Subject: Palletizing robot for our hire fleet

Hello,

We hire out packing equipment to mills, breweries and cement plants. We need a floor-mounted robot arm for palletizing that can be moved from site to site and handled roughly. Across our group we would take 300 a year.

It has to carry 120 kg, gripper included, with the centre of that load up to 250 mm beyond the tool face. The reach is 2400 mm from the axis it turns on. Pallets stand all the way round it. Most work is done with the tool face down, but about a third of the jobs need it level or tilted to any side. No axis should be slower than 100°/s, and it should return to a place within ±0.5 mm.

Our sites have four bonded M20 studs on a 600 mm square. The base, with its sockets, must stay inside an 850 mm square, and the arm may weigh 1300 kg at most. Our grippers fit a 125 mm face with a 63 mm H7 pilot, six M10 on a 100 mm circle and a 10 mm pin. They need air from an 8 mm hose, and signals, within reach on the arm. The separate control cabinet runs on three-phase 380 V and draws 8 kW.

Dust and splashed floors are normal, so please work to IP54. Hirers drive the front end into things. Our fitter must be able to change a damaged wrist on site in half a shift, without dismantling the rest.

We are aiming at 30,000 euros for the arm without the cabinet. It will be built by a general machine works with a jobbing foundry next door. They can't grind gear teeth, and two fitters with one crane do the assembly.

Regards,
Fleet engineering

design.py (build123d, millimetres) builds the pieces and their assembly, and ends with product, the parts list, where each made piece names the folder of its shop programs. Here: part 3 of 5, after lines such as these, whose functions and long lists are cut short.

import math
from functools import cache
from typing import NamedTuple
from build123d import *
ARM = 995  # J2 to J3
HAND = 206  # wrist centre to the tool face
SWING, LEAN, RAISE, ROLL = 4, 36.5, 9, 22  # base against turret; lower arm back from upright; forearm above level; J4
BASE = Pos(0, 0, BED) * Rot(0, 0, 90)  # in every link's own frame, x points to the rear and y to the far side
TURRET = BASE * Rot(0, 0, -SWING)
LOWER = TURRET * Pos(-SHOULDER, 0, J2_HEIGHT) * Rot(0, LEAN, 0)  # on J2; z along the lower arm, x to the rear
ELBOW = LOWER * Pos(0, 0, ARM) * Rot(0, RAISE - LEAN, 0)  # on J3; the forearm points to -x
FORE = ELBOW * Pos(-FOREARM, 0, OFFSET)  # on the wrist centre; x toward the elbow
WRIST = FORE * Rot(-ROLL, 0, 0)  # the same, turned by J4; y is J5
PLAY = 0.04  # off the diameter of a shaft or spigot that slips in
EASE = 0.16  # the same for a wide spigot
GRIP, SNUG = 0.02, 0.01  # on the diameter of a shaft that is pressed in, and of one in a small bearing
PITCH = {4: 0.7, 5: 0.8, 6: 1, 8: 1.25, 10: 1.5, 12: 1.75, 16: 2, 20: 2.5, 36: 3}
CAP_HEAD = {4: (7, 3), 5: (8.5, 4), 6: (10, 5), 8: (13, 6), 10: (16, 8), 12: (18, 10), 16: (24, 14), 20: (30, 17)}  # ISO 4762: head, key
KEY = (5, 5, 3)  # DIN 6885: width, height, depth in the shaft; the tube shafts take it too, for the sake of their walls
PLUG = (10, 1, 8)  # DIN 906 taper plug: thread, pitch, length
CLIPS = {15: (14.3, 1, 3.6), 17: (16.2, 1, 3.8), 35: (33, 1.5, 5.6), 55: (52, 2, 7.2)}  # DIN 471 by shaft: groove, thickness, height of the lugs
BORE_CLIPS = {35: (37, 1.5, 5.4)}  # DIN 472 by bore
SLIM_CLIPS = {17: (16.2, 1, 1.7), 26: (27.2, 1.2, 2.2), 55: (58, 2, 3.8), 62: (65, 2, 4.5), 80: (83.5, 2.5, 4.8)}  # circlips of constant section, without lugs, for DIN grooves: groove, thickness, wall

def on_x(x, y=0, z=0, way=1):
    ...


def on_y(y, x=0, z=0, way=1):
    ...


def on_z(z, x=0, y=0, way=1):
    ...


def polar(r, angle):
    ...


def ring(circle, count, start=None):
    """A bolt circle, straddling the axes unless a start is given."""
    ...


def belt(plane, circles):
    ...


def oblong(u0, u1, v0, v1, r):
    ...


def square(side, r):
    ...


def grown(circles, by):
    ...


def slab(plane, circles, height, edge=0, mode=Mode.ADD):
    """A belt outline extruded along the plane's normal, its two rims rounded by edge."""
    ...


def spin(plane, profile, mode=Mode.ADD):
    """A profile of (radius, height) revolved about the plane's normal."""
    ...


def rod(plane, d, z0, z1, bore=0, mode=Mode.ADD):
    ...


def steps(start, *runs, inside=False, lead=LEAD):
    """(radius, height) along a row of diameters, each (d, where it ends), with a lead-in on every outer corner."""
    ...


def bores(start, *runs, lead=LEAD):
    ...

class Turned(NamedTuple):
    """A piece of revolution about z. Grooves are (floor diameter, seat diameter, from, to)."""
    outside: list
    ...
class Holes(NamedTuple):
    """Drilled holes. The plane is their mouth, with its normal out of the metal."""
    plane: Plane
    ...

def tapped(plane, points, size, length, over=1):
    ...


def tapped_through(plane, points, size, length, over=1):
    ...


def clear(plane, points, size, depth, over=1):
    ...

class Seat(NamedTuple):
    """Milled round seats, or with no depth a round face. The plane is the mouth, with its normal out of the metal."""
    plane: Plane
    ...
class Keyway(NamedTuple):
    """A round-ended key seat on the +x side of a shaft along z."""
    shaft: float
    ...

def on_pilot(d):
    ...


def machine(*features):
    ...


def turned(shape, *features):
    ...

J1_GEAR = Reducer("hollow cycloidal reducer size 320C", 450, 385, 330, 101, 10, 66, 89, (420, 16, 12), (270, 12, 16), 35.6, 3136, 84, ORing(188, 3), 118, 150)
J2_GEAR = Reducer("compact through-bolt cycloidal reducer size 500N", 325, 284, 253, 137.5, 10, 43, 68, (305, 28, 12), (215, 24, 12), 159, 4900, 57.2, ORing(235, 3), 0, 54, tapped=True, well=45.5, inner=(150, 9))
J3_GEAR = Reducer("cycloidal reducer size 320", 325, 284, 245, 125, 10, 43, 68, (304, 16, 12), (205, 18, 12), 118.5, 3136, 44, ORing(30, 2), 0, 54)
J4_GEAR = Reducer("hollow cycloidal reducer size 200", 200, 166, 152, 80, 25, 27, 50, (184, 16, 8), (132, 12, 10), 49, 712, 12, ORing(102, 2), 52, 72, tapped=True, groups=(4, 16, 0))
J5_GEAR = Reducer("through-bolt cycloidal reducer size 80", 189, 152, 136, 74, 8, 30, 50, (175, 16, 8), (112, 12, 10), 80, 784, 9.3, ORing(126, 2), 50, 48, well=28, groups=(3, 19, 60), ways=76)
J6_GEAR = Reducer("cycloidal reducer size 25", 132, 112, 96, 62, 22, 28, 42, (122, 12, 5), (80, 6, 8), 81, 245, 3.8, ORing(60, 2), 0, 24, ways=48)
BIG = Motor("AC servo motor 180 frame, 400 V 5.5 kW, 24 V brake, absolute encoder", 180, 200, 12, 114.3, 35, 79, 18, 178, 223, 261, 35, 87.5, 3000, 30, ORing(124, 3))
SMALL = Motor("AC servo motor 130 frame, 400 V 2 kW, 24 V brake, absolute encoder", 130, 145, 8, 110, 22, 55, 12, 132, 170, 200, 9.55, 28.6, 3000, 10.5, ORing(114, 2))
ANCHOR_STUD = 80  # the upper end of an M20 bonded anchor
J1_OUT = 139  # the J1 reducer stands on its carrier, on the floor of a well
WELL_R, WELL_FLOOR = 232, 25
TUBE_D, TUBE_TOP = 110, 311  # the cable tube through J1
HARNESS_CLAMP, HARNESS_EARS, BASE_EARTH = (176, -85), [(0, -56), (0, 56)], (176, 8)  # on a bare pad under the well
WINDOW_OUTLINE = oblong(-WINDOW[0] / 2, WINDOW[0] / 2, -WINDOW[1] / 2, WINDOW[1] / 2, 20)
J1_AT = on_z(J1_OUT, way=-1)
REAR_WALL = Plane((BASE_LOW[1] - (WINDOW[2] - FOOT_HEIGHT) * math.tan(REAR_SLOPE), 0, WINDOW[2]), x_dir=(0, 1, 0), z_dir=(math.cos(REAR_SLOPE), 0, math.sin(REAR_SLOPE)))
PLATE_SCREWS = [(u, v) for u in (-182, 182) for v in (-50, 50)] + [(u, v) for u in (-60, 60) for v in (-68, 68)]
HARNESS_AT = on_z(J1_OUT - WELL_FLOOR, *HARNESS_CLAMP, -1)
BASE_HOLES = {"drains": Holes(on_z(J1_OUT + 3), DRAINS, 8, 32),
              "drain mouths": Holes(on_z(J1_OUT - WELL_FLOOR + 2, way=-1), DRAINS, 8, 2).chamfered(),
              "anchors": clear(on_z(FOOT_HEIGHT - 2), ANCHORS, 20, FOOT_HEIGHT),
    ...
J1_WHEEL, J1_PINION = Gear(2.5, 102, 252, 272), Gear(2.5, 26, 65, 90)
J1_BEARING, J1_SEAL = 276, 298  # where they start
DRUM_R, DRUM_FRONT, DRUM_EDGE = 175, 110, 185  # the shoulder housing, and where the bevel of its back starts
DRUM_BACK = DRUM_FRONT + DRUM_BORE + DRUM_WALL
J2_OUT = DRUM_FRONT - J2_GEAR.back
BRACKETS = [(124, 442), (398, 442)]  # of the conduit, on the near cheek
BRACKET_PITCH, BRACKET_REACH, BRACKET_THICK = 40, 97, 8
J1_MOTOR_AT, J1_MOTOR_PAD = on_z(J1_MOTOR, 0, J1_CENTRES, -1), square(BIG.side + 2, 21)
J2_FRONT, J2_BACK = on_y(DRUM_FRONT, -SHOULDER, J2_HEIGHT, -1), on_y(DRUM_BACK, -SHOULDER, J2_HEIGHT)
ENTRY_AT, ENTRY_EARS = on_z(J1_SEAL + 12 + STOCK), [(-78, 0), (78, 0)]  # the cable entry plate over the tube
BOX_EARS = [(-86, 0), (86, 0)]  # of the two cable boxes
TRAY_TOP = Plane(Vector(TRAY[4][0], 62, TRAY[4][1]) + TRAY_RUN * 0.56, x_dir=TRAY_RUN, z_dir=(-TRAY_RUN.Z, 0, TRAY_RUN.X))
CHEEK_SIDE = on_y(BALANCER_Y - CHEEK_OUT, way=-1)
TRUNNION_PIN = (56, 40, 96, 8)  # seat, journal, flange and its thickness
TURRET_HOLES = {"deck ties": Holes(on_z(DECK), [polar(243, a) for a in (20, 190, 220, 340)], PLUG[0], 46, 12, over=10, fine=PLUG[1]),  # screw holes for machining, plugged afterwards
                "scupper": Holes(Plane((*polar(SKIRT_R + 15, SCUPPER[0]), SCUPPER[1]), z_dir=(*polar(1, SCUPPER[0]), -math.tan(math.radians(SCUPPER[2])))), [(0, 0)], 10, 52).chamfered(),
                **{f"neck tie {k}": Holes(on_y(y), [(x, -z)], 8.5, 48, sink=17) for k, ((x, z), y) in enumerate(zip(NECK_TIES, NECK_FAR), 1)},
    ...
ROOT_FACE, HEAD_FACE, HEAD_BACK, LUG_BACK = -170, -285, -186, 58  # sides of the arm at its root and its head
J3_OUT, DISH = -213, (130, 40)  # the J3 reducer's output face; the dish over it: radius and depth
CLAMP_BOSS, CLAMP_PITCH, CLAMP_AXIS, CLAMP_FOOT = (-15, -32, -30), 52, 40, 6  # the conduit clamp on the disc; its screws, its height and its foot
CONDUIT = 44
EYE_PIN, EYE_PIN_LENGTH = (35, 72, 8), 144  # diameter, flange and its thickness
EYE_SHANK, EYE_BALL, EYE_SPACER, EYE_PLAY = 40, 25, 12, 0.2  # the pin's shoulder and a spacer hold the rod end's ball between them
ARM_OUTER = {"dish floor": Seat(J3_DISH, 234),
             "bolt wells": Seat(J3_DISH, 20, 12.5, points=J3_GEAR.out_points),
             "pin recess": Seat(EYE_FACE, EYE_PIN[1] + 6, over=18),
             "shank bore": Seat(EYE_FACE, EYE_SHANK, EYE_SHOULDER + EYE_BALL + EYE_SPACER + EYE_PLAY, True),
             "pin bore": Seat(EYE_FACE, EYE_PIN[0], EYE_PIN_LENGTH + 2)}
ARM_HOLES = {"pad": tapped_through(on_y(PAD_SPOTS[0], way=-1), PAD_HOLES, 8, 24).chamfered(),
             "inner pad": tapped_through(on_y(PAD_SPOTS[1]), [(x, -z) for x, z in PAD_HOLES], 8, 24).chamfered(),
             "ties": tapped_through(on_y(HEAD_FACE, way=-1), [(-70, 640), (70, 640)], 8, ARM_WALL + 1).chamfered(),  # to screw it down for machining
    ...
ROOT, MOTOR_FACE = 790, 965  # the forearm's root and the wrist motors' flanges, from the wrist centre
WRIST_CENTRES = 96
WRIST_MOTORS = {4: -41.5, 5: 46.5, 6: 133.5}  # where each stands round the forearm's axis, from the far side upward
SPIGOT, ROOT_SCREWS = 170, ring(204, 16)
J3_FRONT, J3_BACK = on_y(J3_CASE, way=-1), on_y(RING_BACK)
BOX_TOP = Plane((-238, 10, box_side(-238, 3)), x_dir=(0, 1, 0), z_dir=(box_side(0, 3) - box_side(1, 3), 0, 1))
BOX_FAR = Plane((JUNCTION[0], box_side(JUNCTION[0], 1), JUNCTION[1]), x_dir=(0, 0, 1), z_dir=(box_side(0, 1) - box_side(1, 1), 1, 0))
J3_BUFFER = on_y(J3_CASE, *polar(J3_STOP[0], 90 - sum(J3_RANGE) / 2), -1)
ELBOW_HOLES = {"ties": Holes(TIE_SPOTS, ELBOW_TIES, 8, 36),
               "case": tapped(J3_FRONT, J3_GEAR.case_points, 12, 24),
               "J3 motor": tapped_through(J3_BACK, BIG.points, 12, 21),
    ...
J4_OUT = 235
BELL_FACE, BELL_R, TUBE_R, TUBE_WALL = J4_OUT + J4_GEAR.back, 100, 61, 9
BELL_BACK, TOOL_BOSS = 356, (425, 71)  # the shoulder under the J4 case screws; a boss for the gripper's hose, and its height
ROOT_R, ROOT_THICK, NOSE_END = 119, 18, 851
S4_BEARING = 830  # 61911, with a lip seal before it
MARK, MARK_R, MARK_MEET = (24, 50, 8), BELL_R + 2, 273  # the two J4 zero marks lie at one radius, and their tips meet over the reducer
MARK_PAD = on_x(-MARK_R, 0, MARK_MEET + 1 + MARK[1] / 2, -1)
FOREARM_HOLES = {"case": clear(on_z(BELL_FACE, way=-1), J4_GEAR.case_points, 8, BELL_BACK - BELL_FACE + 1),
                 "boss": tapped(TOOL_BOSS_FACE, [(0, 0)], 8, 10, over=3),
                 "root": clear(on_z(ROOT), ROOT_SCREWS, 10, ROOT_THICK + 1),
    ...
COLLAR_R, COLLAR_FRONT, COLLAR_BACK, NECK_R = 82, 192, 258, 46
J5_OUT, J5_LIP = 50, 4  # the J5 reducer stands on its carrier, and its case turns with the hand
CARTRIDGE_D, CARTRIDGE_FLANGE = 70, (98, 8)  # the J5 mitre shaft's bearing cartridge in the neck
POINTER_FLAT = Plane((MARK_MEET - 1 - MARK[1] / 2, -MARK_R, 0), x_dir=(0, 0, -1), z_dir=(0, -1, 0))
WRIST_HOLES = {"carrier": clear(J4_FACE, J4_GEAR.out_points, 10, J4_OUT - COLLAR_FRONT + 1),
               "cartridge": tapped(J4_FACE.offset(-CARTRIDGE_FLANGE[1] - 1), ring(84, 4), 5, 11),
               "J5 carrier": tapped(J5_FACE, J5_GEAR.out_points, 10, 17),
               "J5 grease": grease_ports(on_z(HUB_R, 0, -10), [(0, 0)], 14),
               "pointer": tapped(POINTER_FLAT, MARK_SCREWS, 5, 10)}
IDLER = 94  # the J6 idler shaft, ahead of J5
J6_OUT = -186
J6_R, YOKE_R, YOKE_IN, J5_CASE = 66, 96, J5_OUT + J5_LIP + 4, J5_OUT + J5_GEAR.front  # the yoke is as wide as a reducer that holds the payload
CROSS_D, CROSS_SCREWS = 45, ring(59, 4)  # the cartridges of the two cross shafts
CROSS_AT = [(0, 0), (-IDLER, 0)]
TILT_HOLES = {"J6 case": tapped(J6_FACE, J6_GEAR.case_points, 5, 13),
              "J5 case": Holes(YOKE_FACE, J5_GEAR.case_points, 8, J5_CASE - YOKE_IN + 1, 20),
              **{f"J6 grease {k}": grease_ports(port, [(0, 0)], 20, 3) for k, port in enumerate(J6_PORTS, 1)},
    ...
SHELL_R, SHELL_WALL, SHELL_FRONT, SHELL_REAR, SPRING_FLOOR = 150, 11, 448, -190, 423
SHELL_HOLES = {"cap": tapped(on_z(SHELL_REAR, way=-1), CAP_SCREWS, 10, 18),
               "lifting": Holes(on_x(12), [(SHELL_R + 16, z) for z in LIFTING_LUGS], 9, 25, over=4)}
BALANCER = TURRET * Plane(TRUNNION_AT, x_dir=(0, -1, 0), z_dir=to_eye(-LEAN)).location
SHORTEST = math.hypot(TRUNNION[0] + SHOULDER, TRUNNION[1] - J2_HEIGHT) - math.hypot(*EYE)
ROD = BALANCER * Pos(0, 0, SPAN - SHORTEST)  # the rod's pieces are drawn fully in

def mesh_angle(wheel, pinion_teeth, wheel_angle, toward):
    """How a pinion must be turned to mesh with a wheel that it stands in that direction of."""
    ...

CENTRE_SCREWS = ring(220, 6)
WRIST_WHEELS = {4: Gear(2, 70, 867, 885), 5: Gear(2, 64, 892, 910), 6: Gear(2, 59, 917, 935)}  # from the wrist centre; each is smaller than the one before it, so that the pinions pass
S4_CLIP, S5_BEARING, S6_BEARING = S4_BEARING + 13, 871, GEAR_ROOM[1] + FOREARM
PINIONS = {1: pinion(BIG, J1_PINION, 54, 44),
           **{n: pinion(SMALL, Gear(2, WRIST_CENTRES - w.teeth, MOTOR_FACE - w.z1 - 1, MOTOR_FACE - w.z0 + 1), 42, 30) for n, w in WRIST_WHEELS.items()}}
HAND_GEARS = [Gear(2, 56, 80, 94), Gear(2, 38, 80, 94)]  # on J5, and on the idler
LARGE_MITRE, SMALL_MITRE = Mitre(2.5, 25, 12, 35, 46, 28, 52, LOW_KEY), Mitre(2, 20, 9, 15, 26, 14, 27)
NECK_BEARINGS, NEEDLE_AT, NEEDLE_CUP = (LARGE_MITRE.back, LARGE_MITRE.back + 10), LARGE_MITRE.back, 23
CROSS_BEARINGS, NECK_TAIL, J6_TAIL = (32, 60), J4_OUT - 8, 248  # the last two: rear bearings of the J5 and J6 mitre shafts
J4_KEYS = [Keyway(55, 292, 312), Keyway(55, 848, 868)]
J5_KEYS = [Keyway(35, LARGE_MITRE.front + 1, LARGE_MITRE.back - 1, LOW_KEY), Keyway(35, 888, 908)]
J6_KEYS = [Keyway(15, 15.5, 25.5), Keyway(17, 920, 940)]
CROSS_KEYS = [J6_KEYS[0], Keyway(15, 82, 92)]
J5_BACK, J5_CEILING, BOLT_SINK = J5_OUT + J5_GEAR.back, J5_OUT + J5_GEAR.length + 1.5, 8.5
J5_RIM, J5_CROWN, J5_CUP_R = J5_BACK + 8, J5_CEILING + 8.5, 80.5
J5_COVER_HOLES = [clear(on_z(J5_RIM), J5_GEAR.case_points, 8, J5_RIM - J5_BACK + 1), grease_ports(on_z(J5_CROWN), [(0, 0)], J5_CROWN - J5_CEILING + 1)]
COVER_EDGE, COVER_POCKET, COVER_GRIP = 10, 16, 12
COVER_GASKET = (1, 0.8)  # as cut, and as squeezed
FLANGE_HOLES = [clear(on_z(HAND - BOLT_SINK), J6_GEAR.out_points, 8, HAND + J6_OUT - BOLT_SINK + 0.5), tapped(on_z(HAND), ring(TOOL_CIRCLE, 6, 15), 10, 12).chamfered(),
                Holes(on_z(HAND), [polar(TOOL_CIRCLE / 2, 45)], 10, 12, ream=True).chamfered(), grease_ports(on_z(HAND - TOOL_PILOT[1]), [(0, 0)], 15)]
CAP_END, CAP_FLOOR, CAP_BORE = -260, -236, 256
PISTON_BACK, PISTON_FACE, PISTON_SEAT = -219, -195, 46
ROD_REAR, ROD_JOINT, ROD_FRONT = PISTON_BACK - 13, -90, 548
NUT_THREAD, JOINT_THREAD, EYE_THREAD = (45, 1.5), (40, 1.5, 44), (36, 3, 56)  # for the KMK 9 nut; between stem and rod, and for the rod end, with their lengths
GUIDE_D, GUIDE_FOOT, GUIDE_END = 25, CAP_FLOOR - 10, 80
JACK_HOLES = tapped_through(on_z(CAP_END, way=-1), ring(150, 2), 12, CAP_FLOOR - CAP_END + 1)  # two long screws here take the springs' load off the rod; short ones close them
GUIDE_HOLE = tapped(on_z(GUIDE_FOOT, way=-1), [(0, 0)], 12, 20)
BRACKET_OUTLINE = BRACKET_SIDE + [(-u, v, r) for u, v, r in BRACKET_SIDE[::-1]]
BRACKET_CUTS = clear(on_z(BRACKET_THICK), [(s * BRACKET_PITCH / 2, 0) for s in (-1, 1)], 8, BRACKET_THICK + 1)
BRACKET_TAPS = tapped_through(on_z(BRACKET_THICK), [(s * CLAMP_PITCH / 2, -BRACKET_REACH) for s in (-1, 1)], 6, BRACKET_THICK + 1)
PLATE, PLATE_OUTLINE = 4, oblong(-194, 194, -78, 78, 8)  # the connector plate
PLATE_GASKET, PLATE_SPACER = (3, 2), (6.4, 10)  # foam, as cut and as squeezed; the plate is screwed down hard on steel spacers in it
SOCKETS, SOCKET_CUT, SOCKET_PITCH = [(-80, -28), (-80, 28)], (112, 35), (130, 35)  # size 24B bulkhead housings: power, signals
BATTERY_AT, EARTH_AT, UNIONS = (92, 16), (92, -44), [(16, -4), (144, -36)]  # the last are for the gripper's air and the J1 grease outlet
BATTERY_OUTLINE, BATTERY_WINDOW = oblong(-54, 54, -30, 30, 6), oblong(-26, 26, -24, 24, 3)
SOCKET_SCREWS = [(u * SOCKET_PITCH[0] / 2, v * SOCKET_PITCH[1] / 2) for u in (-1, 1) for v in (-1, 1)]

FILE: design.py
BATTERY_SCREWS = [(-46, 0), (46, 0)]
PLATE_WINDOWS = [oblong(u - SOCKET_CUT[0] / 2, u + SOCKET_CUT[0] / 2, v - SOCKET_CUT[1] / 2, v + SOCKET_CUT[1] / 2, 2) for u, v in SOCKETS]
PLATE_CUTS = [clear(on_z(PLATE), PLATE_SCREWS, 6, PLATE + 1), Holes(on_z(PLATE), [BATTERY_AT], 10, PLATE + 1), clear(on_z(PLATE), UNIONS, 16, PLATE + 1)]
PLATE_TAPS = {"sockets": tapped_through(on_z(PLATE), [(x + u, y + v) for x, y in SOCKETS for u, v in SOCKET_SCREWS], 4, PLATE + 1),
              "battery": tapped_through(on_z(PLATE), [(BATTERY_AT[0] + u, BATTERY_AT[1] + v) for u, v in BATTERY_SCREWS], 4, PLATE + 1),
              "earth": tapped_through(on_z(PLATE), [EARTH_AT], 6, PLATE + 1)}


@cache
def make_conduit_bracket():
    with BuildPart() as part:
        slab(Plane.XY, BRACKET_OUTLINE, BRACKET_THICK)
        machine(BRACKET_CUTS, BRACKET_TAPS)
    return part.part


def make_connector_plate():
    with BuildPart() as part:
        slab(Plane.XY, PLATE_OUTLINE, PLATE)
        for window in PLATE_WINDOWS:
            slab(Plane.XY, window, PLATE, mode=Mode.SUBTRACT)
        machine(*PLATE_CUTS, *PLATE_TAPS.values())
    return part.part


def make_plate_gasket():
    with BuildPart() as part:
        slab(Plane.XY, PLATE_OUTLINE, PLATE_GASKET[0])
        slab(Plane.XY, WINDOW_OUTLINE, PLATE_GASKET[0], mode=Mode.SUBTRACT)
        machine(PLATE_CUTS[0]._replace(d=PLATE_SPACER[1]))
    return part.part


def make_battery_gasket():
    with BuildPart() as part:
        slab(Plane.XY, BATTERY_OUTLINE, COVER_GASKET[0])
        slab(Plane.XY, BATTERY_WINDOW, COVER_GASKET[0], mode=Mode.SUBTRACT)
        clear(on_z(COVER_GASKET[0]), BATTERY_SCREWS, 4, COVER_GASKET[0]).cut()
    return part.part


# ---------------------------------------------------------------------------------------------- reducers and motors, as bought; their insides are plain rings
def case_holes(r):
    plane, thick = on_z(-r.back, way=-1), r.back - r.front + 1
    return (tapped_through if r.tapped else clear)(plane, r.case_points, r.case[2], thick)


def carrier_holes(r):
    return clear(Plane.XY, r.out_points, r.out[2], r.length) if r.well else tapped(Plane.XY, r.out_points, r.out[2], 18 if r.out[2] < 12 else 28)


def pin_ring(r):
    """Diameter and ends of the discs and main bearings that hold the carrier in the case."""
    return (r.hub + r.pilot) / 2 - 3, 6 - r.length, -r.nose - 6


def input_gear(r):
    """How far the input reaches into the carrier, and where its sun gear lies."""
    inside = 95 if r.length > 110 else 44
    return inside - r.length, inside - r.length - 18, inside - r.length - 6


def make_case(r):
    d, z0, z1 = pin_ring(r)
    with BuildPart() as part:
        Turned(steps(-r.length, (r.pilot - EASE, -r.back), (r.flange, -r.front), (r.pilot - (EASE if r is J5_GEAR else 4), -r.nose)), bores(-r.length, (r.hub + 0.1, z0), (d, z1), (r.hub + 0.1, -r.nose), lead=0.2),
               [on_pilot(r.pilot).groove(r.pilot, -r.back - 6)]).add()
        case_holes(r).cut()
    return part.part


def make_carrier(r):
    d, z0, z1 = pin_ring(r)
    end, sun0, sun1 = input_gear(r)
    with BuildPart() as part:
        Turned(steps(-r.length, (r.hub - EASE, z0 + 0.05), (d - 0.1, z1 - 0.05), (r.hub - EASE, 0)),
               bores(-r.length, (r.sleeve + 0.1, sun0 - 0.05), (r.sleeve + 10.1, sun1 + 0.05), (r.sleeve + 0.1, end + 0.5), (r.bore or 20, 0), lead=0.2)).add()
        machine(r.face_ring, carrier_holes(r), Holes(Plane.XY, r.dowel, r.dowel_d, 14 if r.dowel_d > 6 else 10))
        if r.well:
            Holes(on_z(-r.length, way=-1), r.out_points, CAP_HEAD[r.out[2]][0] + 1.5, r.well).cut()
        if r.ways:
            machine(Seat(Plane.XY, r.ways + 10, 2), Holes(Plane.XY, ring(r.ways, 3, 0), 8, r.length))
    return part.part


CENTRE_TAPS = tapped_through(on_z(J1_OUT - J1_WHEEL.z0, way=-1), CENTRE_SCREWS, 8, 11)


def make_input(r):
    """The reducer's input gear on its own bearings, with the end that its axis needs."""
    end, sun0, sun1 = input_gear(r)
    body, rear = [(r.sleeve, sun0), (r.sleeve + 10, sun1), (r.sleeve, end)], -r.length
    with BuildPart() as part:
        if r is J1_GEAR:
            top = J1_OUT - J1_WHEEL.z0
            Turned(steps(top - 4, (132 - PLAY, top), (238, rear - 1), *body), bores(top - 4, (r.bore, end))).add()
            CENTRE_TAPS.cut()
        elif r is J4_GEAR:
            Turned(steps(rear, *body), bores(rear, (55, rear + 30), (r.bore, end))).add()
            Keyway(55, rear, rear + 30).broach()
        elif r is J5_GEAR:
            hub, tip = J5_OUT - LARGE_MITRE.back, J5_OUT - LARGE_MITRE.front
            Turned(steps(rear, *body[:2], (r.sleeve, hub), (LARGE_MITRE.bore + GRIP, tip))).add()
            Keyway(LARGE_MITRE.bore, hub + 1, tip - 1, LARGE_MITRE.key).add()
        elif r is J6_GEAR:
            tip, hub = rear - 16, SMALL_MITRE.back - SMALL_MITRE.front
            Turned(steps(tip, (SMALL_MITRE.bore + GRIP, tip + hub), *body)).add()
            Keyway(SMALL_MITRE.bore, tip + 1, tip + hub - 1).add()
        else:
            Turned(steps(rear - 17, *body), bores(rear - 17, (BIG.shaft, rear + 60), (11, end))).add()
            BIG.key._replace(z0=rear - 17, z1=rear + 60).broach()
    return part.part


def rotor_hole(m):
    return tapped(on_z(m.reach), [(0, 0)], *((10, 24) if m is BIG else (6, 18)))


def motor_plug(mouth, d, foot):
    x, y, z = mouth
    rod(on_x(0, 0, z), d - 2, foot, x)
    Turned(steps(-d / 2, (d, y - 12), (d + 2, y))).add(on_y(0, x, z))

@cache
def make_motor_stator(m):
    relief, air = CAP_HEAD[m.screw][0] / 2 + 4, m.side * 0.56
    with BuildPart() as part:
        slab(on_z(-m.stator), square(m.side - 2, m.side / 8), m.stator - m.flange)
        for u, v in m.points:
            slab(on_z(-m.stator), [(u, v, relief), (u * 1.5, v * 1.5, relief + 12)], m.stator - m.flange, mode=Mode.SUBTRACT)
        slab(on_z(-m.flange), square(m.side, m.side / 8), m.flange)
        Turned(steps(-1, (m.pilot - EASE, 3))).add()
        motor_plug(m.plugs[0], 26, m.side / 2 - 4)
        spin(Plane.XY, [(0, 4), (m.shaft / 2 + 3.55, 4), (m.shaft / 2 + 3.55, -24.95), (air / 2, -24.95), (air / 2, 17.95 - m.stator), (m.shaft / 2 + 0.05, 17.95 - m.stator), (m.shaft / 2 + 0.05, -m.stator), (0, -m.stator)], Mode.SUBTRACT)
        machine(m.face_ring, clear(Plane.XY, m.points, m.screw, m.flange))
    return part.part


@cache
def make_motor_rotor(m):
    disc = -m.stator - 8
    with BuildPart() as part:
        Turned(steps(-m.brake - 10, (m.side / 5, -m.brake - 6), (10, -m.brake + 4), (m.shaft, disc - 6), (m.side * 0.6, disc), (m.shaft, 18 - m.stator), (m.side * 0.56 - 1.5, -25), (m.shaft + 7, 5), (m.shaft - PLAY / 2, m.reach))).add()
        m.key.add()
        rotor_hole(m).cut()
    return part.part


@cache
def make_motor_brake(m):
    disc = -m.stator - 8
    return turned(Turned(steps(-m.brake, (m.side * 0.84, -m.stator), lead=2), bores(-m.brake, (m.shaft + 1, disc - 6.2), (m.side * 0.6 + 2, disc + 0.2), (m.shaft + 1, -m.stator), lead=0.2)))


@cache
def make_motor_encoder(m):
    r = m.side * 0.28
    with BuildPart() as part:
        spin(Plane.XY, [(0, -m.encoder), (r - 6, -m.encoder), (r, 6 - m.encoder), (r, -m.brake), (r - 3, -m.brake), (r - 3, 7 - m.encoder), (r - 7, 3 - m.encoder), (0, 3 - m.encoder)])
        motor_plug(m.plugs[1], 20, r - 2)
    return part.part


@cache
def make_encoder_board(m):
    with BuildPart() as part:
        rod(Plane.XY, m.side * 0.56 - 6, -m.brake - 13.6, -m.brake - 12)
        slab(on_z(-m.brake - 12), oblong(8, 16, -4, 4, 0.5), 1.2)  # the reading head
        slab(on_z(-m.brake - 15.2), square(12, 0.5), 1.6)  # the turn counter
    return part.part


# ---------------------------------------------------------------------------------------------- standard parts, as bought
@cache
def make_screw(kind, d, length):
    head, key = CAP_HEAD[d]
    tip = [(0, -length), (d / 2 - 0.5, -length), (d / 2, 0.5 - length)]
    if kind == "DIN906":
        top, key, rest = 0, d / 2, [(d / 2, 0)]
    elif kind == "ISO10642":
        top, key, rest = 0, {5: 3, 6: 4, 8: 5}[d], [(d / 2, -0.62 * d), (1.12 * d, 0)]
    else:
        top, rest = d, [(d / 2, 0), (head / 2, 0), (head / 2, 0.9 * d), (head / 2 - 0.1 * d, d)]
    with BuildPart() as part:
        spin(Plane.XY, [*tip, *rest, (0, top)])
        with BuildSketch(on_z(top)):
            RegularPolygon(key / 2, 6, major_radius=False)
        extrude(amount=-0.5 * d, mode=Mode.SUBTRACT)
    return part.part


@cache
def make_ring(bore, outside, width):
    with BuildPart() as part:
        rod(Plane.XY, outside, 0, width, bore)
    return part.part


@cache
def make_nut(d, flats, height):
    with BuildPart() as part:
        with BuildSketch():
            RegularPolygon(flats / 2, 6, major_radius=False)
            Circle(d / 2, mode=Mode.SUBTRACT)
        extrude(amount=height)
        spin(Plane.XY, [(0, 0), (flats / 2, 0), (flats * 0.6, 2), (flats * 0.6, height - 2), (flats / 2, height), (0, height)], Mode.INTERSECT)
    return part.part


def make_anchor_stud():
    return turned(Turned(steps(-ANCHOR_STUD, (20, 0))))


def make_lock_nut():
    with BuildPart() as part:
        rod(Plane.XY, 62, 0, PISTON_BACK - ROD_REAR, NUT_THREAD[0])
        with PolarLocations(31, 4):
            Box(5, 6, 30, mode=Mode.SUBTRACT)
    return part.part


@cache
def make_pin(d, length):
    return turned(Turned(steps(0, (d, length), lead=d / 10)))


@cache
def make_key(length, size=KEY):
    with BuildPart() as part:
        Keyway(2 * size[2], 0, length, size).add()
    return part.part


@cache
def make_circlip(seat, outer=False):
    groove, thick, lug = (BORE_CLIPS if outer else CLIPS)[seat]
    way, band, gap = -1 if outer else 1, 1.5 + seat / 20, groove / 6
    eyes = [polar(groove / 2 + way * lug / 2, 180 + side * math.degrees((gap + lug) / groove)) for side in (-1, 1)]
    with BuildPart() as part:
        rod(Plane.XY, max(groove, groove + 2 * way * band), 0, thick, min(groove, groove + 2 * way * band))
        with Locations((-groove / 2, 0)):
            Box(4 * band, gap + lug, 10, mode=Mode.SUBTRACT)
        for at in eyes:
            rod(on_z(0, *at), lug - 0.1, 0, thick, lug * 0.4)
    return part.part


def make_slim_clip(seat, outer=True):
    groove, thick, wall = SLIM_CLIPS[seat]
    inside, outside = sorted((groove, groove + (-2 if outer else 2) * wall))
    with BuildPart() as part:
        rod(Plane.XY, outside, 0, thick, inside)
        with Locations((-groove / 2, 0)):
            Box(4 * wall, 4 * abs(groove - seat), 10, mode=Mode.SUBTRACT)
    return part.part


@cache
def make_inner_ring(bore, outside, width):
    return make_ring(bore, bore + 0.32 * (outside - bore), width)


@cache
def make_outer_ring(bore, outside, width):
    # With the balls and seals as one, and larger than its catalogue size by the interference of its fit, as are the bushes
    inner, land, rim = bore / 2 + 0.16 * (outside - bore) + 0.05, bore / 2 + 0.36 * (outside - bore), (outside + SNUG) / 2
    with BuildPart() as part:
        spin(Plane.XY, [(inner, 0.3), (land, 0.3), (land, 0), (rim, 0), (rim, width), (land, width), (land, width - 0.3), (inner, width - 0.3)])
    return part.part


def make_lip_seal(shaft, outside, width):
    r, big = shaft / 2, outside / 2
    with BuildPart() as part:
        spin(Plane.XY, [(big, 0), (big, width), (r + 1, width), (r + 1, width / 2), (r - 0.2, width / 3), (r + 1.5, 1), (r + 3, 1), (r + 3, width - 2), (big - 2, width - 2), (big - 2, 0)])
    return part.part


@cache
def make_o_ring(o):
    with BuildPart() as part:
        Torus((o.bore + o.cord) / 2, o.cord / 2)
    return part.part


@cache
def make_buffer(d, height):
    with BuildPart() as part:
        spin(Plane.XY, [(0, -15), (4.5, -15), (5, -14.5), (5, 0), (d / 2, 0), (d / 2, height - 3), (d / 2 - 3, height), (0, height)])
    return part.part


def make_rod_end():
    """Size 35, with its centre at the origin and its M36 shank down."""
    with BuildPart() as part:
        rod(on_x(0), 82, -10.5, 10.5)
        spin(Plane.XY, [(0, -140), (17, -140), (18, -139), (18, -56), (9, -42), (0, -42)])
        loft([belt(on_z(z), oblong(-10, 10, -y, y, 4)) for z, y in ((-56, 14), (-30, 27))])
        Sphere(23.55, rotation=(0, 90, 0), mode=Mode.SUBTRACT)
    return part.part


def make_rod_ball():
    with BuildPart() as part:
        Sphere(23.5, rotation=(0, 90, 0))
        Box(EYE_BALL, 50, 50, mode=Mode.INTERSECT)
        rod(on_x(0), EYE_PIN[0], -20, 20, mode=Mode.SUBTRACT)
    return part.part


@cache
def make_conduit_clamp():
    with BuildPart() as part:
        slab(Plane.XY, oblong(-35, 35, -15, 15, 6), CLAMP_FOOT)
        slab(on_x(-14), [(-12, 4, 2), (12, 4, 2), (0, CLAMP_AXIS, 29)], 28, 1.5)
        Turned(steps(-17, (CONDUIT + 19, 17), lead=3)).add(on_x(0, 0, CLAMP_AXIS))
        rod(on_x(0, 0, CLAMP_AXIS), CONDUIT + 1, -20, 20, mode=Mode.SUBTRACT)
        clear(on_z(CLAMP_FOOT), [(s * CLAMP_PITCH / 2, 0) for s in (-1, 1)], 6, CLAMP_FOOT).cut()
    return part.part


ENTRY_THICK = 5
LANES = [(7, 24, 12), (-12, 36, 7), (-28, -10, 12), (-30, 13, 7), (21, -22, 18), (26, 6, 12), (-8, -35, 8)]  # of the six cables and the air hose through J1: x, y, diameter
HARNESS_ROWS, HARNESS_GRIP = (50, 76), 24  # how far they hang under the well, in two rows; the length of their clamp


def make_entry_plate():
    # Its two halves and their grommets are drawn as one
    with BuildPart() as part:
        slab(Plane.XY, [(*ENTRY_EARS[0], 8), (0, 0, 67), (*ENTRY_EARS[1], 8), (0, 0, 67)], ENTRY_THICK)
        rod(Plane.XY, 96, -12, 0)
        machine(clear(on_z(ENTRY_THICK), ENTRY_EARS, 5, ENTRY_THICK), *[Holes(on_z(ENTRY_THICK), [(x, y)], d, 20) for x, y, d in LANES])
    return part.part


def make_harness_clamp():
    # Its halves and grommets are drawn as one
    with BuildPart() as part:
        slab(Plane.XY, oblong(-HARNESS_GRIP / 2, HARNESS_GRIP / 2, -65, 65, 8), 6)
        slab(on_x(-HARNESS_GRIP / 2), oblong(-47, 47, 0, HARNESS_ROWS[1] + 16, 4), HARNESS_GRIP)
        machine(clear(on_z(6), HARNESS_EARS, 6, 7), *[Holes(on_x(HARNESS_GRIP / 2), [(y, HARNESS_ROWS[x > 0])], d, HARNESS_GRIP + 1) for x, y, d in LANES])
    return part.part


UNION_NUT, UNION_REACH, ELBOW_REACH = (16, 19, 5), 18, (18, 14)  # the bulkhead's nut, and its length behind the plate; the elbow's mouth, aside and out


@cache
def make_union():
    with BuildPart() as part:
        add(make_nut(8, UNION_NUT[1], 8))
        Turned(steps(-PLATE - UNION_REACH, (UNION_NUT[0], 1), (14, 16)), bores(-PLATE - UNION_REACH, (8, 16))).add()
    return part.part


def make_hose_elbow():
    aside, out = ELBOW_REACH
    with BuildPart() as part:
        Turned(steps(-PLUG[2], (PLUG[0], 0), (14, out + 7))).add()
        Turned(steps(0, (13, aside))).add(on_x(0, 0, out))
        machine(Holes(on_x(aside, 0, out), [(0, 0)], 8, aside + 3), Holes(on_z(-PLUG[2], way=-1), [(0, 0)], 6, PLUG[2] + out))
    return part.part


def make_grommet():
    return turned(Turned([(4, -3), (5.7, -0.5), (5.7, 0), (5, 0), (5, PLATE), (7, PLATE), (7, PLATE + 1.5)], [(2, -3), (2, PLATE + 1.5)]))


LUG_REACH, LUG_AXIS = 19, 3.5


@cache
def make_earth_lug():
    with BuildPart() as part:
        slab(Plane.XY, [(-12, 0, 3), (0, 0, 6)], 1)
        rod(on_x(0, 0, LUG_AXIS), 6.8, -LUG_REACH, -9)
        rod(Plane.XY, 6.4, 0, 1, mode=Mode.SUBTRACT)
    return part.part


CABLE_BOX, BOX_LID, BOX_PLUG = (108, 80, 60), 6, 12
FITTING_REACH, FITTING_HEIGHT, FITTING_TURNS = 78, 32, (0, -45)  # the conduit's fitting on each box
TURRET_PLUGS = [(-18, 28, 30), (18, 28, 24), (3, 49, 14)]  # along the wall, height, diameter
ELBOW_PLUGS = [(u, height, 20) for height in (20, 46) for u in (-36, -12, 12, 36)]
TOOL_PLUGS = [(-36, 32, 14), (-12, 32, 18)]  # air and signals for the gripper, in the elbow box's front wall
BOX_OUTLINE = oblong(-CABLE_BOX[0] / 2, CABLE_BOX[0] / 2, -CABLE_BOX[1] / 2, CABLE_BOX[1] / 2, 8)


def make_cable_box(k, plugs):
    length, width, height = CABLE_BOX
    with BuildPart() as part:
        slab(Plane.XY, oblong(-94, 94, -12, 12, 8), 6)
        slab(Plane.XY, BOX_OUTLINE, height)
        Turned(steps(30, (CONDUIT + 8, FITTING_REACH), lead=2)).add(on_x(0, 0, FITTING_HEIGHT).rotated((0, 0, FITTING_TURNS[k])))
        for u, z, d in plugs:
            Turned(steps(-2, (d, BOX_PLUG), lead=1)).add(on_y(width / 2, u, z) if k else on_x(-length / 2, u, z, -1))
        for u, z, d in TOOL_PLUGS * k:
            Turned(steps(-2, (d, BOX_PLUG), lead=1), bores(-2, (d - 6, BOX_PLUG))).add(on_y(-width / 2, u, z, -1))
        slab(on_z(3), grown(BOX_OUTLINE, -3), height, mode=Mode.SUBTRACT)
        clear(on_z(6), BOX_EARS, 6, 7).cut()
    return part.part


@cache
def make_box_lid():
    # With its gasket and four captive screws as one
    with BuildPart() as part:
        slab(Plane.XY, BOX_OUTLINE, BOX_LID)
        fillet(part.edges().group_by(Axis.Z)[-1], 3)
        slab(Plane.XY, grown(BOX_OUTLINE, -3.1), -2)
        Seat(on_z(BOX_LID), 8, 2, island=7, points=[(u, v) for u, v, _ in BOX_OUTLINE]).cut()
    return part.part


@cache
def make_socket():
    # The contacts of its modules are drawn as two even rows
    w, h = SOCKET_CUT
    with BuildPart() as part:
        slab(Plane.XY, oblong(-71, 71, -23, 23, 4), 4)
        slab(on_z(4), oblong(-58, 58, -21, 21, 6), 24)
        slab(on_z(-18), oblong(1 - w / 2, w / 2 - 1, 1 - h / 2, h / 2 - 1, 3), 18)
        slab(on_z(12), oblong(-54, 54, -17, 17, 4), 20, mode=Mode.SUBTRACT)
        with Locations(on_z(12)), GridLocations(8, 14, 12, 2):
            Cylinder(1.25, 9, align=(Align.CENTER, Align.CENTER, Align.MIN))
        with Locations((44, 17, 18)):
            Box(4, 5, 14)  # the key
        clear(on_z(4), SOCKET_SCREWS, 4, 5).cut()
    return part.part


CELLS = (-16, 0, 16)


def make_battery_box():
    with BuildPart() as part:
        slab(Plane.XY, BATTERY_OUTLINE, 4)
        slab(Plane.XY, oblong(-36, 36, -29, 29, 5), 24)
        for v in CELLS:
            slab(on_x(-25.2), [(v, -2, 7.2), (v, 9, 7.2)], 50.4, mode=Mode.SUBTRACT)
        clear(on_z(4), BATTERY_SCREWS, 4, 5).cut()
    return part.part


@cache
def make_cell():
    return turned(Turned([(7.15, 0), (7.15, 49.1), (2.55, 49.1), (2.55, 50.3)]))


# ---------------------------------------------------------------------------------------------- where things stand
def turn(angle):
    return Rot(0, 0, angle)


def up(z):
    return Pos(0, 0, z)


FLIP = Rot(180, 0, 0)
AXIS, WRIST_AXIS = FORE * on_x(0).location, WRIST * on_x(0).location  # z from the wrist centre to the elbow
J5_AXIS, NEAR_SIDE, TOOL_AXIS = WRIST * on_y(0).location, WRIST * on_y(0, way=-1).location, WRIST * on_x(0, way=-1).location
SHAFT_TURNS = {4: 0, 5: -ROLL, 6: 180 - ROLL}
SHAFTS = {n: AXIS * turn(a) for n, a in SHAFT_TURNS.items()}
IDLER_TURN = mesh_angle(HAND_GEARS[0], HAND_GEARS[1].teeth, 180 / SMALL_MITRE.teeth, 180)
CROSS_FRAMES = [NEAR_SIDE * Pos(*at) for at in CROSS_AT]
CROSS = [CROSS_FRAMES[0] * turn(180 / SMALL_MITRE.teeth), CROSS_FRAMES[1] * turn(IDLER_TURN)]

REDUCERS = {1: J1_GEAR, 2: J2_GEAR, 3: J3_GEAR, 4: J4_GEAR, 5: J5_GEAR, 6: J6_GEAR}
CASES = {1: TURRET * J1_AT.location, 2: TURRET * J2_FRONT.offset(J2_GEAR.back).location, 3: ELBOW * on_y(J3_OUT, way=-1).location,
         4: FORE * on_x(J4_OUT, way=-1).location, 5: J5_AXIS * up(J5_OUT) * FLIP, 6: TOOL_AXIS * up(-J6_OUT)}
CARRIERS = {**CASES, 1: BASE * J1_AT.location, 2: LOWER * on_y(J2_OUT, way=-1).location, 3: LOWER * on_y(J3_OUT, 0, ARM, -1).location, 4: WRIST * on_x(J4_OUT, way=-1).location}
J5_INPUT_TURN, J6_INPUT_TURN = 180 / LARGE_MITRE.teeth, 180 / SMALL_MITRE.teeth - IDLER_TURN
INPUTS = {**CASES, 2: CASES[2] * turn(-90), 5: CASES[5] * turn(-J5_INPUT_TURN), 6: CASES[6] * turn(J6_INPUT_TURN)}


def wrist_motor(n, angle):
    return FORE * Plane((MOTOR_FACE, *polar(WRIST_CENTRES, WRIST_MOTORS[n])), x_dir=(0, *polar(1, angle)), z_dir=(-1, 0, 0)).location


MOTORS = {1: TURRET * J1_MOTOR_AT.location * turn(-90), 2: TURRET * J2_BACK.location * FLIP * turn(-90), 3: ELBOW * J3_BACK.location * FLIP, 4: wrist_motor(4, 0), 5: wrist_motor(5, 90), 6: wrist_motor(6, 90)}
ROTORS = {**MOTORS, 1: TURRET * J1_MOTOR_AT.location * turn(-mesh_angle(J1_WHEEL, J1_PINION.teeth, 0, 90)),
          **{n: wrist_motor(n, mesh_angle(w, PINIONS[n].gear.teeth, SHAFT_TURNS[n], WRIST_MOTORS[n])) for n, w in WRIST_WHEELS.items()}}
LARGE, SMALLER = (1, 2, 3), (4, 5, 6)
PLATE_AT = BASE * REAR_WALL.offset(PLATE_GASKET[1]).location
EARTH = PLATE_AT * Pos(*EARTH_AT) * FLIP
ENTRY, J3_STOP_AT = TURRET * ENTRY_AT.location, ELBOW * J3_BUFFER.location
BATTERY = PLATE_AT * Pos(*BATTERY_AT, PLATE + COVER_GASKET[1])
HARNESS, BASE_LUG = BASE * HARNESS_AT.location, BASE * BASE_HOLES["earth"].plane.location * turn(180)
DRAIN = BASE * BASE_HOLES["grease outlet"].plane.location
UNION_PLACES = [PLATE_AT * Pos(*at, PLATE) for at in UNIONS]
BRACKET_PLACES = [*[TURRET * CHEEK_SIDE.location * Pos(*at) for at in BRACKETS], ELBOW * BOX_TOP.location * turn(180)]
CLAMPS = [*[at * Pos(0, -BRACKET_REACH, BRACKET_THICK) for at in BRACKET_PLACES], LOWER * ARM_HOLES["clamp"].plane.location * turn(90)]
CABLE_BOXES = [TURRET * TRAY_TOP.location, ELBOW * BOX_FAR.location]
EYE_AT = ROD * up(SHORTEST)
LONG_KEYS = [at * key.place for at, key in ((SHAFTS[4], J4_KEYS[0]), (SHAFTS[4], J4_KEYS[1]), (SHAFTS[5], J5_KEYS[1]), (SHAFTS[6], J6_KEYS[1]))]
SHORT_KEYS = [SHAFTS[6] * J6_KEYS[0].place, *[at * key.place for at in CROSS for key in CROSS_KEYS]]
MARKS = [AXIS * MARK_PAD.location, WRIST * POINTER_FLAT.location]


def squeezed(gasket):
    """From the face that a gasket lies on to where it would start if it were free."""
    return up((gasket[1] - gasket[0]) / 2)


class Screws(NamedTuple):
    size: float
    length: float
    body: str
    places: list
    kind: str = "ISO4762"

    def copies(self):
        return [at * make_screw(self.kind, self.size, self.length) for at in self.places]


def screws(body, frame, holes, grip, length, kind="ISO4762"):
    """One in each tapped hole, through what is grip thick."""
    return Screws(holes.d, length, body, [at * place for at in (frame if isinstance(frame, list) else [frame]) for place in holes.places(grip)], kind)


def plugs(body, frame, *holes):
    return Screws(PLUG[0], PLUG[2], body, [frame * place for h in holes for place in h.places()], "DIN906")


def flange_of(r):
    return r.back - r.front


# Cap screws are class 12.9, tightened by torque. Those that turn with a gear, and the piston stem, are set with threadlocker;
# those whose holes go through into a grease chamber (J2 and J3 motors, J5 cross cartridge), with thread sealant. Neither is drawn
SCREWS = {
    "J1 case screw": screws("turret", TURRET, TURRET_HOLES["J1 case"], flange_of(J1_GEAR), 45),
    "J1 carrier screw": screws("base", CARRIERS[1], carrier_holes(J1_GEAR), WELL_FLOOR, 50),
    "Centre gear screw": screws("J1 centre gear", INPUTS[1], CENTRE_TAPS, J1_WHEEL.z1 - J1_WHEEL.z0, 30),
    "Cable tube screw": screws("base", BASE, BASE_HOLES["tube"], 6, 16),
    "Entry plate screw": screws("turret", TURRET, TURRET_HOLES["entry plate"], ENTRY_THICK, 12),
    "J1 motor screw": screws("turret", TURRET, TURRET_HOLES["J1 motor"], BIG.flange, 35),
    "J1 pinion screw": screws("J1 rotor", ROTORS[1], rotor_hole(BIG), 5.5, 25),
    "J2 case screw": screws("turret", CASES[2], case_holes(J2_GEAR), DRUM_BACK - DRUM_FRONT, 110),
    "J2 carrier screw": screws("lower arm", LOWER, ARM_HOLES["J2 carrier"], J2_GEAR.length - J2_GEAR.well, 110),
    "J2 motor screw": screws("turret", TURRET, TURRET_HOLES["J2 motor"], BIG.flange, 35),
    "J3 case screw": screws("elbow", ELBOW, ELBOW_HOLES["case"], flange_of(J3_GEAR), 45),
    "J3 carrier screw": screws("lower arm", CARRIERS[3], carrier_holes(J3_GEAR), J3_OUT - HEAD_FACE - DISH[1] - ARM_OUTER["bolt wells"].depth, 40),
    "J3 motor screw": screws("elbow", ELBOW, ELBOW_HOLES["J3 motor"], BIG.flange, 35),
    "J3 stop screw": screws("elbow", ELBOW, ELBOW_HOLES["stop"], 3, 30),
    "Forearm screw": screws("elbow", ELBOW, ELBOW_HOLES["root"], ROOT_THICK, 35),
    **{f"J{n} motor screw": screws("elbow", ELBOW, ELBOW_HOLES[f"J{n} motor"], SMALL.flange, 25) for n in SMALLER},
    **{f"J{n} pinion screw": screws(f"J{n} rotor", ROTORS[n], rotor_hole(SMALL), 5.5, 20) for n in SMALLER},
    "J4 case screw": screws("elbow", CASES[4], case_holes(J4_GEAR), BELL_BACK - BELL_FACE, 90),
    "J4 carrier screw": screws("wrist", CARRIERS[4], carrier_holes(J4_GEAR), J4_OUT - COLLAR_FRONT, 60),
    "Neck cartridge screw": screws("wrist", WRIST, WRIST_HOLES["cartridge"], CARTRIDGE_FLANGE[1], 16, "ISO10642"),
    "J5 case screw": screws("hand", WRIST, TILT_HOLES["J5 case"], J5_RIM - J5_CASE, 45),
    "J5 carrier screw": screws("wrist", WRIST, WRIST_HOLES["J5 carrier"], J5_GEAR.length - J5_GEAR.well, 60),
    "Cross cartridge screw": screws("hand", [WRIST, WRIST * Pos(-IDLER, 0, 0)], TILT_HOLES["J5 cartridge"], 7, 16, "ISO10642"),
    "J6 cover screw": screws("hand", WRIST, TILT_HOLES["J6 cover"], COVER_GRIP + COVER_GASKET[1], 20),
    "J6 case screw": screws("hand", WRIST, TILT_HOLES["J6 case"], flange_of(J6_GEAR), 25),
    "Flange screw": screws("flange", CARRIERS[6], carrier_holes(J6_GEAR), HAND + J6_OUT - BOLT_SINK, 25),
    "Forearm mark screw": screws("elbow", AXIS, FOREARM_HOLES["mark"], MARK[2], 16, "ISO10642"),
    "Wrist mark screw": screws("wrist", WRIST, WRIST_HOLES["pointer"], MARK[2], 16, "ISO10642"),
    "End cap screw": screws("balancer", BALANCER, SHELL_HOLES["cap"], SHELL_REAR - CAP_END, 85),
    "Guide bar screw": screws("balancer", BALANCER, GUIDE_HOLE, GUIDE_FOOT - CAP_END, 30),
    "Jack hole screw": screws("balancer", BALANCER, JACK_HOLES, 0, 16),
    "Near trunnion screw": screws("turret", TURRET, TURRET_HOLES["near pin"], TRUNNION_PIN[3], 20, "ISO10642"),
    "Far trunnion screw": screws("turret", TURRET, TURRET_HOLES["far pin"], TRUNNION_PIN[3], 20, "ISO10642"),
    "Eye pin screw": screws("lower arm", LOWER, ARM_HOLES["pin"], EYE_PIN[2], 20, "ISO10642"),
    "Turret bracket screw": screws("turret", TURRET, TURRET_HOLES["brackets"], BRACKET_THICK, 20),
    "Elbow bracket screw": screws("elbow", ELBOW, ELBOW_HOLES["bracket"], BRACKET_THICK, 20),
    "Turret clamp screw": screws("turret", BRACKET_PLACES[:2], BRACKET_TAPS, CLAMP_FOOT, 12),
    "Elbow clamp screw": screws("elbow", BRACKET_PLACES[2], BRACKET_TAPS, CLAMP_FOOT, 12),
    "Arm clamp screw": screws("lower arm", LOWER, ARM_HOLES["clamp"], CLAMP_FOOT, 16),
    "Turret box screw": screws("turret", TURRET, TURRET_HOLES["cable box"], 6, 16),
    "Elbow box screw": screws("elbow", ELBOW, ELBOW_HOLES["cable box"], 6, 16),
    "Plate screw": screws("base", BASE, BASE_HOLES["plate"], PLATE + PLATE_GASKET[1], 16),
    "Socket screw": screws("base", PLATE_AT, PLATE_TAPS["sockets"], 4, 8),
    "Battery box screw": screws("base", PLATE_AT, PLATE_TAPS["battery"], 4 + COVER_GASKET[1], 10),
    "Earth screw": screws("base", PLATE_AT, PLATE_TAPS["earth"], 0, 12),
    "Base earth screw": screws("base", BASE, BASE_HOLES["earth"], 1, 12),
    "Harness clamp screw": screws("base", BASE, BASE_HOLES["harness"], 6, 16),
    "Deck plug": plugs("turret", TURRET, TURRET_HOLES["deck ties"]),
    "J1 grease plug": plugs("turret", TURRET, TURRET_HOLES["J1 grease"]),
    "J2 grease plug": plugs("turret", TURRET, TURRET_HOLES["J2 grease"]),
    "J3 grease plug": plugs("elbow", ELBOW, ELBOW_HOLES["J3 grease"]),
    "Gear box grease plug": plugs("elbow", ELBOW, ELBOW_HOLES["gear grease"]),
    "J4 grease plug": plugs("elbow", AXIS, FOREARM_HOLES["grease"], FOREARM_HOLES["grease outlet"]),
    "J5 grease plug": plugs("hand", J5_AXIS, J5_COVER_HOLES[1]),
    "Wrist grease plug": plugs("wrist", WRIST, WRIST_HOLES["J5 grease"]),
    "Hand grease plug": plugs("hand", WRIST, *[holes for name, holes in TILT_HOLES.items() if "grease" in name]),

    "J6 grease plug": plugs("flange", TOOL_AXIS, FLANGE_HOLES[3]),
}


class Bearing(NamedTuple):
    name: str
    size: tuple
    places: list

    def inner(self):
        return [at * make_inner_ring(*self.size) for at in self.places]

    def outer(self):
        return [at * make_outer_ring(*self.size) for at in self.places]


BEARINGS = {"Centre bearing": Bearing("ball bearing 61826, 130 x 165 x 18", (130, 165, 18), [TURRET * up(J1_BEARING)]),
            "J4 shaft bearing": Bearing("ball bearing 61911-2RS, 55 x 80 x 13", (55, 80, 13), [AXIS * up(S4_BEARING)]),
            "J5 shaft bearing": Bearing("ball bearing 6007-2RS, 35 x 62 x 14", (35, 62, 14), [AXIS * up(S5_BEARING)]),
            "J6 shaft bearing": Bearing("BEARING 6003", (17, 35, 10), [AXIS * up(S6_BEARING)]),
            "Neck bearing": Bearing("angular contact ball bearing 71907, 35 x 55 x 10", (35, 55, 10), [AXIS * up(z) for z in NECK_BEARINGS]),
            "Neck tail bearing": Bearing("ball bearing 61808, 40 x 52 x 7", (40, 52, 7), [AXIS * up(NECK_TAIL)]),
            "J6 tail bearing": Bearing("ball bearing 61803, 17 x 26 x 5", (17, 26, 5), [AXIS * up(J6_TAIL)]),
            "Cross bearing": Bearing("BEARING 6003", (17, 35, 10), [at * up(z) for at in CROSS_FRAMES for z in CROSS_BEARINGS])}


# ---------------------------------------------------------------------------------------------- parts list
YELLOW, BLACK, AMBER, STEEL = "#f6c414 paint", "#16161c paint", "#f0aa14 rubber", "steel"
IRON, GEAR_STEEL, SHAFT_STEEL, SHEET, ALLOY = "ductile iron", "case-hardening steel 16MnCr5", "alloy steel 42CrMo4", "mild steel S235", "aluminium 6061-T6"
MOTOR_PARTS = {"stator": 0.6, "rotor": 0.25, "brake": 0.135, "encoder": 0.014, "encoder board": 0.001}  # shares of the mass
REDUCER_PARTS = {"case": 0.24, "carrier": 0.735, "input": 0.025}


def made(name, material, finish, **more):
    return {name: {"folder": name.lower().replace(" ", "_"), "material": material, "finish": finish, **more}}


def bought(name, what, material="steel C45", finish=STEEL, **more):
    return {name: {"bought": what, "material": material, "finish": finish, **more}}


def rubber(name, what):
    return bought(name, what, "rubber NBR", "black rubber")


def circlip(name, what):
    return bought(name, what, "spring steel", "blackened steel", flexible=True)


def thread(male, d, pitch, z0, z1):
    return {"male": male, "d": d, "pitch": pitch, "from": [0, 0, z0], "to": [0, 0, z1]}


def reducer_pieces(n, r):
    taps = {"case": case_holes(r).threads() if r.tapped else [], "carrier": [] if r.well else carrier_holes(r).threads(), "input": CENTRE_TAPS.threads() if n == 1 else []}
    return {**{f"J{n} reducer {part}": {"bought": r.name, "material": SHAFT_STEEL, "finish": YELLOW if part == "case" else "blackened steel", "grams": round(1000 * r.kg * share), "threads": taps[part]} for part, share in REDUCER_PARTS.items()},
            **rubber(f"J{n} O-ring", on_pilot(r.pilot).name), **rubber(f"J{n} carrier O-ring", r.face_ring.name)}


def motor_pieces(name, m):
    finish = {"rotor": STEEL, "encoder board": "green plastic"}
    return {**{f"{name} {part}": {"bought": m.name, "material": "FR4" if "board" in part else ALLOY if part == "encoder" else "steel C45", "finish": finish.get(part, BLACK), "grams": round(1000 * m.kg * share),
                                  "threads": rotor_hole(m).threads() if part == "rotor" else []} for part, share in MOTOR_PARTS.items()},
            **rubber(f"{name} O-ring", m.face_ring.name)}


def screw_piece(name, s):
    finish = YELLOW if name.startswith(PAINTED) else "blackened steel"
    if s.kind == "DIN906":
        return bought(name, "taper plug DIN 906 M{} x {}".format(*PLUG), finish=finish, threads=[thread(True, *PLUG[:2], 0, -s.length)])
    return {name: {"bought": f"{s.kind} M{s.size}x{s.length}", "finish": finish}}


def mitre_name(m):
    return f"case-hardened mitre gear, module {m.module}, {m.teeth} teeth, keyed {m.bore} mm bore"


PAINTED = ("J2 case", "J3 c", "J3 stop", "J4 c", "J5 c", "J6 c", "Forearm screw", "End cap", "Guide bar", "Jack", "Near", "Far", "Eye", "J4 grease", "J5 grease", "Wrist grease", "Hand", "Deck", "Gear box")  # screws that go under the top coat
PIECES = {
    **made("Base", IRON, BLACK),
    **{k: v for name in ("Turret", "Lower arm", "Elbow housing", "Forearm", "Wrist body", "Tilt housing", "Balancer shell", "End cap") for k, v in made(name, IRON, YELLOW).items()},
    **{k: v for name in ("Centre gear", "J1 pinion", "J4 pinion", "J5 pinion", "J6 pinion", "J4 wheel", "J5 wheel", "J6 wheel", "Hand wheel", "Idler wheel") for k, v in made(name, GEAR_STEEL, STEEL).items()},
    **{k: v for name in ("J4 shaft", "J5 shaft", "J6 shaft", "J5 mitre shaft", "J6 mitre shaft", "Cross shaft") for k, v in made(name, SHAFT_STEEL, STEEL).items()},
    **{k: v for name in ("Neck cartridge", "Cross cartridge", "Guide bar", "Eye spacer") for k, v in made(name, "steel C45", STEEL).items()},
    **{k: v for name in ("Cable tube", "Trailing stop", "Piston") for k, v in made(name, "steel C45", "blackened steel").items()},
    **made("J5 cover", "steel C45", YELLOW),
    **made("J6 cover", ALLOY, YELLOW),
    **made("Tool flange", SHAFT_STEEL, "blackened steel"),
    **made("Zero mark", ALLOY, BLACK),
    **made("Pull rod", "steel C45", "chrome", threads=[thread(False, *JOINT_THREAD[:2], ROD_JOINT, ROD_JOINT + JOINT_THREAD[2] + 4), thread(False, *EYE_THREAD[:2], ROD_FRONT, ROD_FRONT - EYE_THREAD[2])]),
    **made("Piston stem", "steel C45", STEEL, threads=[thread(True, *NUT_THREAD, ROD_REAR, PISTON_BACK), thread(True, *JOINT_THREAD[:2], ROD_JOINT + JOINT_THREAD[2], ROD_JOINT + 3)]),
    **made("Outer spring", "spring steel", "blackened steel"),
    **made("Inner spring", "spring steel", "blackened steel"),
    **made("Trunnion pin", SHAFT_STEEL, YELLOW),
    **made("Eye pin", SHAFT_STEEL, YELLOW),
    **made("Conduit bracket", SHEET, BLACK),
    **made("Connector plate", SHEET, "zinc steel"),
    **made("Cover gasket", "rubber NBR", "black rubber"),
    **made("Battery gasket", "rubber NBR", "black rubber"),
    **made("Plate gasket", "foam", "black foam"),

    **{k: v for n, r in REDUCERS.items() for k, v in reducer_pieces(n, r).items()},
    **motor_pieces("Axis motor", BIG),
    **motor_pieces("Wrist motor", SMALL),
    **{f"{name} {part} ring": {"bought": b.name, "material": "bearing steel 100Cr6", "finish": STEEL} for name, b in BEARINGS.items() for part in ("inner", "outer")},
    **{k: v for name, s in SCREWS.items() for k, v in screw_piece(name, s).items()},
    **bought("J5 mitre gear", mitre_name(LARGE_MITRE), GEAR_STEEL),
    **bought("J6 mitre gear", mitre_name(SMALL_MITRE), GEAR_STEEL),
    **bought("Long key", "parallel key DIN 6885 A 5 x 5 x 20"),
    **bought("Short key", "parallel key DIN 6885 A 5 x 5 x 10"),
    **bought("Mitre key", "parallel key DIN 6885-3 A 10 x 6 x 22"),
    **circlip("J4 shaft circlip", "circlip DIN 471 55"),
    **circlip("J5 shaft circlip", "circlip DIN 471 35"),
    **circlip("J6 shaft circlip", "circlip DIN 471 17"),
    **circlip("Cross shaft circlip", "circlip DIN 471 15"),
    **circlip("Forearm circlip", "constant-section circlip for an 80 mm bore"),
    **circlip("J4 wheel circlip", "constant-section circlip for a 62 mm bore"),
    **circlip("Neck circlip", "constant-section circlip for a 55 mm bore"),
    **circlip("J5 mitre shaft circlip", "constant-section circlip for a 26 mm bore"),
    **circlip("J6 mitre shaft circlip", "constant-section circlip for a 17 mm shaft"),
    **circlip("Cartridge circlip", "circlip DIN 472 35"),
    **rubber("Cable tube seal", "lip seal 110 x 130 x 12"),
    **rubber("J4 shaft seal", "lip seal 58 x 72 x 8"),
    **rubber("Wrist seal", "lip seal 45 x 62 x 8"),
    **rubber("Cable tube O-ring", on_pilot(TUBE_D).name),
    **rubber("Forearm O-ring", on_pilot(SPIGOT).name),
    **rubber("Cartridge O-ring", on_pilot(CROSS_D).name),
    **rubber("Battery grommet", "push-in grommet for a 10 mm hole in 4 mm plate, 4 mm cable"),
    **bought("Needle bearing", "drawn cup needle bearing HK 1712"),
    **bought("Trunnion bearing", "sealed drawn cup needle bearing HK 4020-2RS"),
    **bought("Rod bush", "plain bush 50 x 60 x 45", "sintered bronze", "bronze"),
    **bought("Guide bush", "plain bush 25 x 34 x 30", "sintered bronze", "bronze"),
    **bought("Rod end", "maintenance-free rod end SA 35 TXE-2LS, M36 x 3", threads=[thread(True, *EYE_THREAD[:2], -56, -140)]),
    **bought("Rod end ball", "maintenance-free rod end SA 35 TXE-2LS, M36 x 3"),
    **bought("Rod end nut", "thin nut M36 x 3, DIN 439", threads=[thread(False, *EYE_THREAD[:2], 0, 18)]),
    **bought("Piston nut", "lock nut KMK 9 with its own locking insert, M45 x 1.5", threads=[thread(False, *NUT_THREAD, 0, PISTON_BACK - ROD_REAR)]),
    **bought("J1 end washer", "shaft end washer 10.5 x 43 x 4"),
    **bought("Wrist end washer", "shaft end washer 6.4 x 29 x 4"),
    **bought("J2 buffer", "polyurethane buffer 50 x 22, 95 Shore A, with M10 stud", "TPU", AMBER, threads=[thread(True, 10, PITCH[10], 0, -15)]),
    **bought("J3 buffer", "polyurethane sleeve 30 x 54 x 20, 95 Shore A", "TPU", AMBER),
    "J3 stop washer": {"bought": "ISO7089 M20", "finish": YELLOW},
    "Earth nut": {"bought": "ISO4032 M6", "finish": "zinc steel"},
    "Anchor stud": {"bought": f"ROD M20x{ANCHOR_STUD}", "finish": "blackened steel"},
    "Anchor nut": {"bought": "ISO4032 M20", "finish": "blackened steel"},
    "Anchor washer": {"bought": "ISO7089 M20", "finish": "blackened steel"},
    "Forearm dowel": {"bought": "ISO2338 8x24"},
    "Large dowel": {"bought": "ISO2338 12x28"},
    "Small dowel": {"bought": "ISO2338 6x20"},
    **bought("Conduit clamp", "hinged holder for 44 mm corrugated conduit", "PA6", "black plastic"),
    **bought("Cable entry plate", "split cable entry plate with 7 strain-relief grommets, IP54", "PA6", "black plastic"),
    **bought("Harness clamp", "split strain-relief block with 7 grommets", "PA6", "black plastic"),
    **bought("Plate spacer", "spacer ring 6.4 x 10 x 2", finish="zinc steel"),
    **bought("Bulkhead union", "self-sealing push-in bulkhead union for 8 mm hose, M16 x 1", "brass C360", "nickel", threads=[thread(True, UNION_NUT[0], 1, 0, -PLATE - UNION_REACH)]),
    **bought("Bulkhead nut", "lock nut M16 x 1", "brass C360", "nickel", threads=[thread(False, UNION_NUT[0], 1, 0, UNION_NUT[2])]),
    **bought("Grease elbow", "swivel elbow M10 x 1 for 8 mm hose", "brass C360", "nickel", threads=[thread(True, *PLUG[:2], 0, -PLUG[2])]),
    **bought("Earth lug", "ring terminal M6, 6 mm2", "copper", "tin"),
    **{k: v for name in ("Turret cable box", "Turret box lid") for k, v in bought(name, "die-cast junction box IP65 with conduit fitting, 2 keyed plugs and a hose gland", "aluminium A380", BLACK).items()},
    **{k: v for name in ("Elbow cable box", "Elbow box lid") for k, v in bought(name, "die-cast junction box IP65 with conduit fitting, 8 keyed plugs, a self-sealing air outlet and a capped M12 socket", "aluminium A380", BLACK).items()},
    **bought("Power socket", "gasketed modular bulkhead socket size 24B, motor power and brakes, 500 V 40 A", "aluminium A380", "grey paint", grams=420),
    **bought("Signal socket", "gasketed bulkhead socket size 24B, encoder and gripper signals, 50 V", "aluminium A380", "grey paint", grams=380),
    **bought("Battery box", "battery holder for 3 AA cells, with a protection diode for each and a 0.5 A fuse", "ABS", "black plastic"),
    **bought("Encoder cell", "lithium thionyl chloride cell 3.6 V, size AA", "stainless steel 304", "blue plastic", grams=18),
}


def each(name, *numbers):
    """Copies of a piece by their numbers; of a screw, all."""
    return [f"{name}-{k}" for k in numbers or range(1, len(SCREWS[name].places) + 1)]


def copies(*items):
    """Names of copies; a piece's bare name stands for its first."""
    return [c for item in items for c in (item if isinstance(item, list) else [item if item.rpartition("-")[2].isdigit() or item[0] == "@" else f"{item}-1"])]


def motor(n, *parts):
    return [f"{'Axis' if n in LARGE else 'Wrist'} motor {part}-{(n - 1) % 3 + 1}" for part in parts]


def housed(n):
    return motor(n, "stator", "brake", "encoder", "encoder board", "O-ring")


def reducer(n, *parts):
    return [f"J{n} reducer {part}-1" for part in parts or REDUCER_PARTS]


def case(n):
    return copies(reducer(n, "case"), f"J{n} O-ring")


def dowel(n):
    return f"{'Large' if n in LARGE else 'Small'} dowel-{(n - 1) % 3 + 1}"
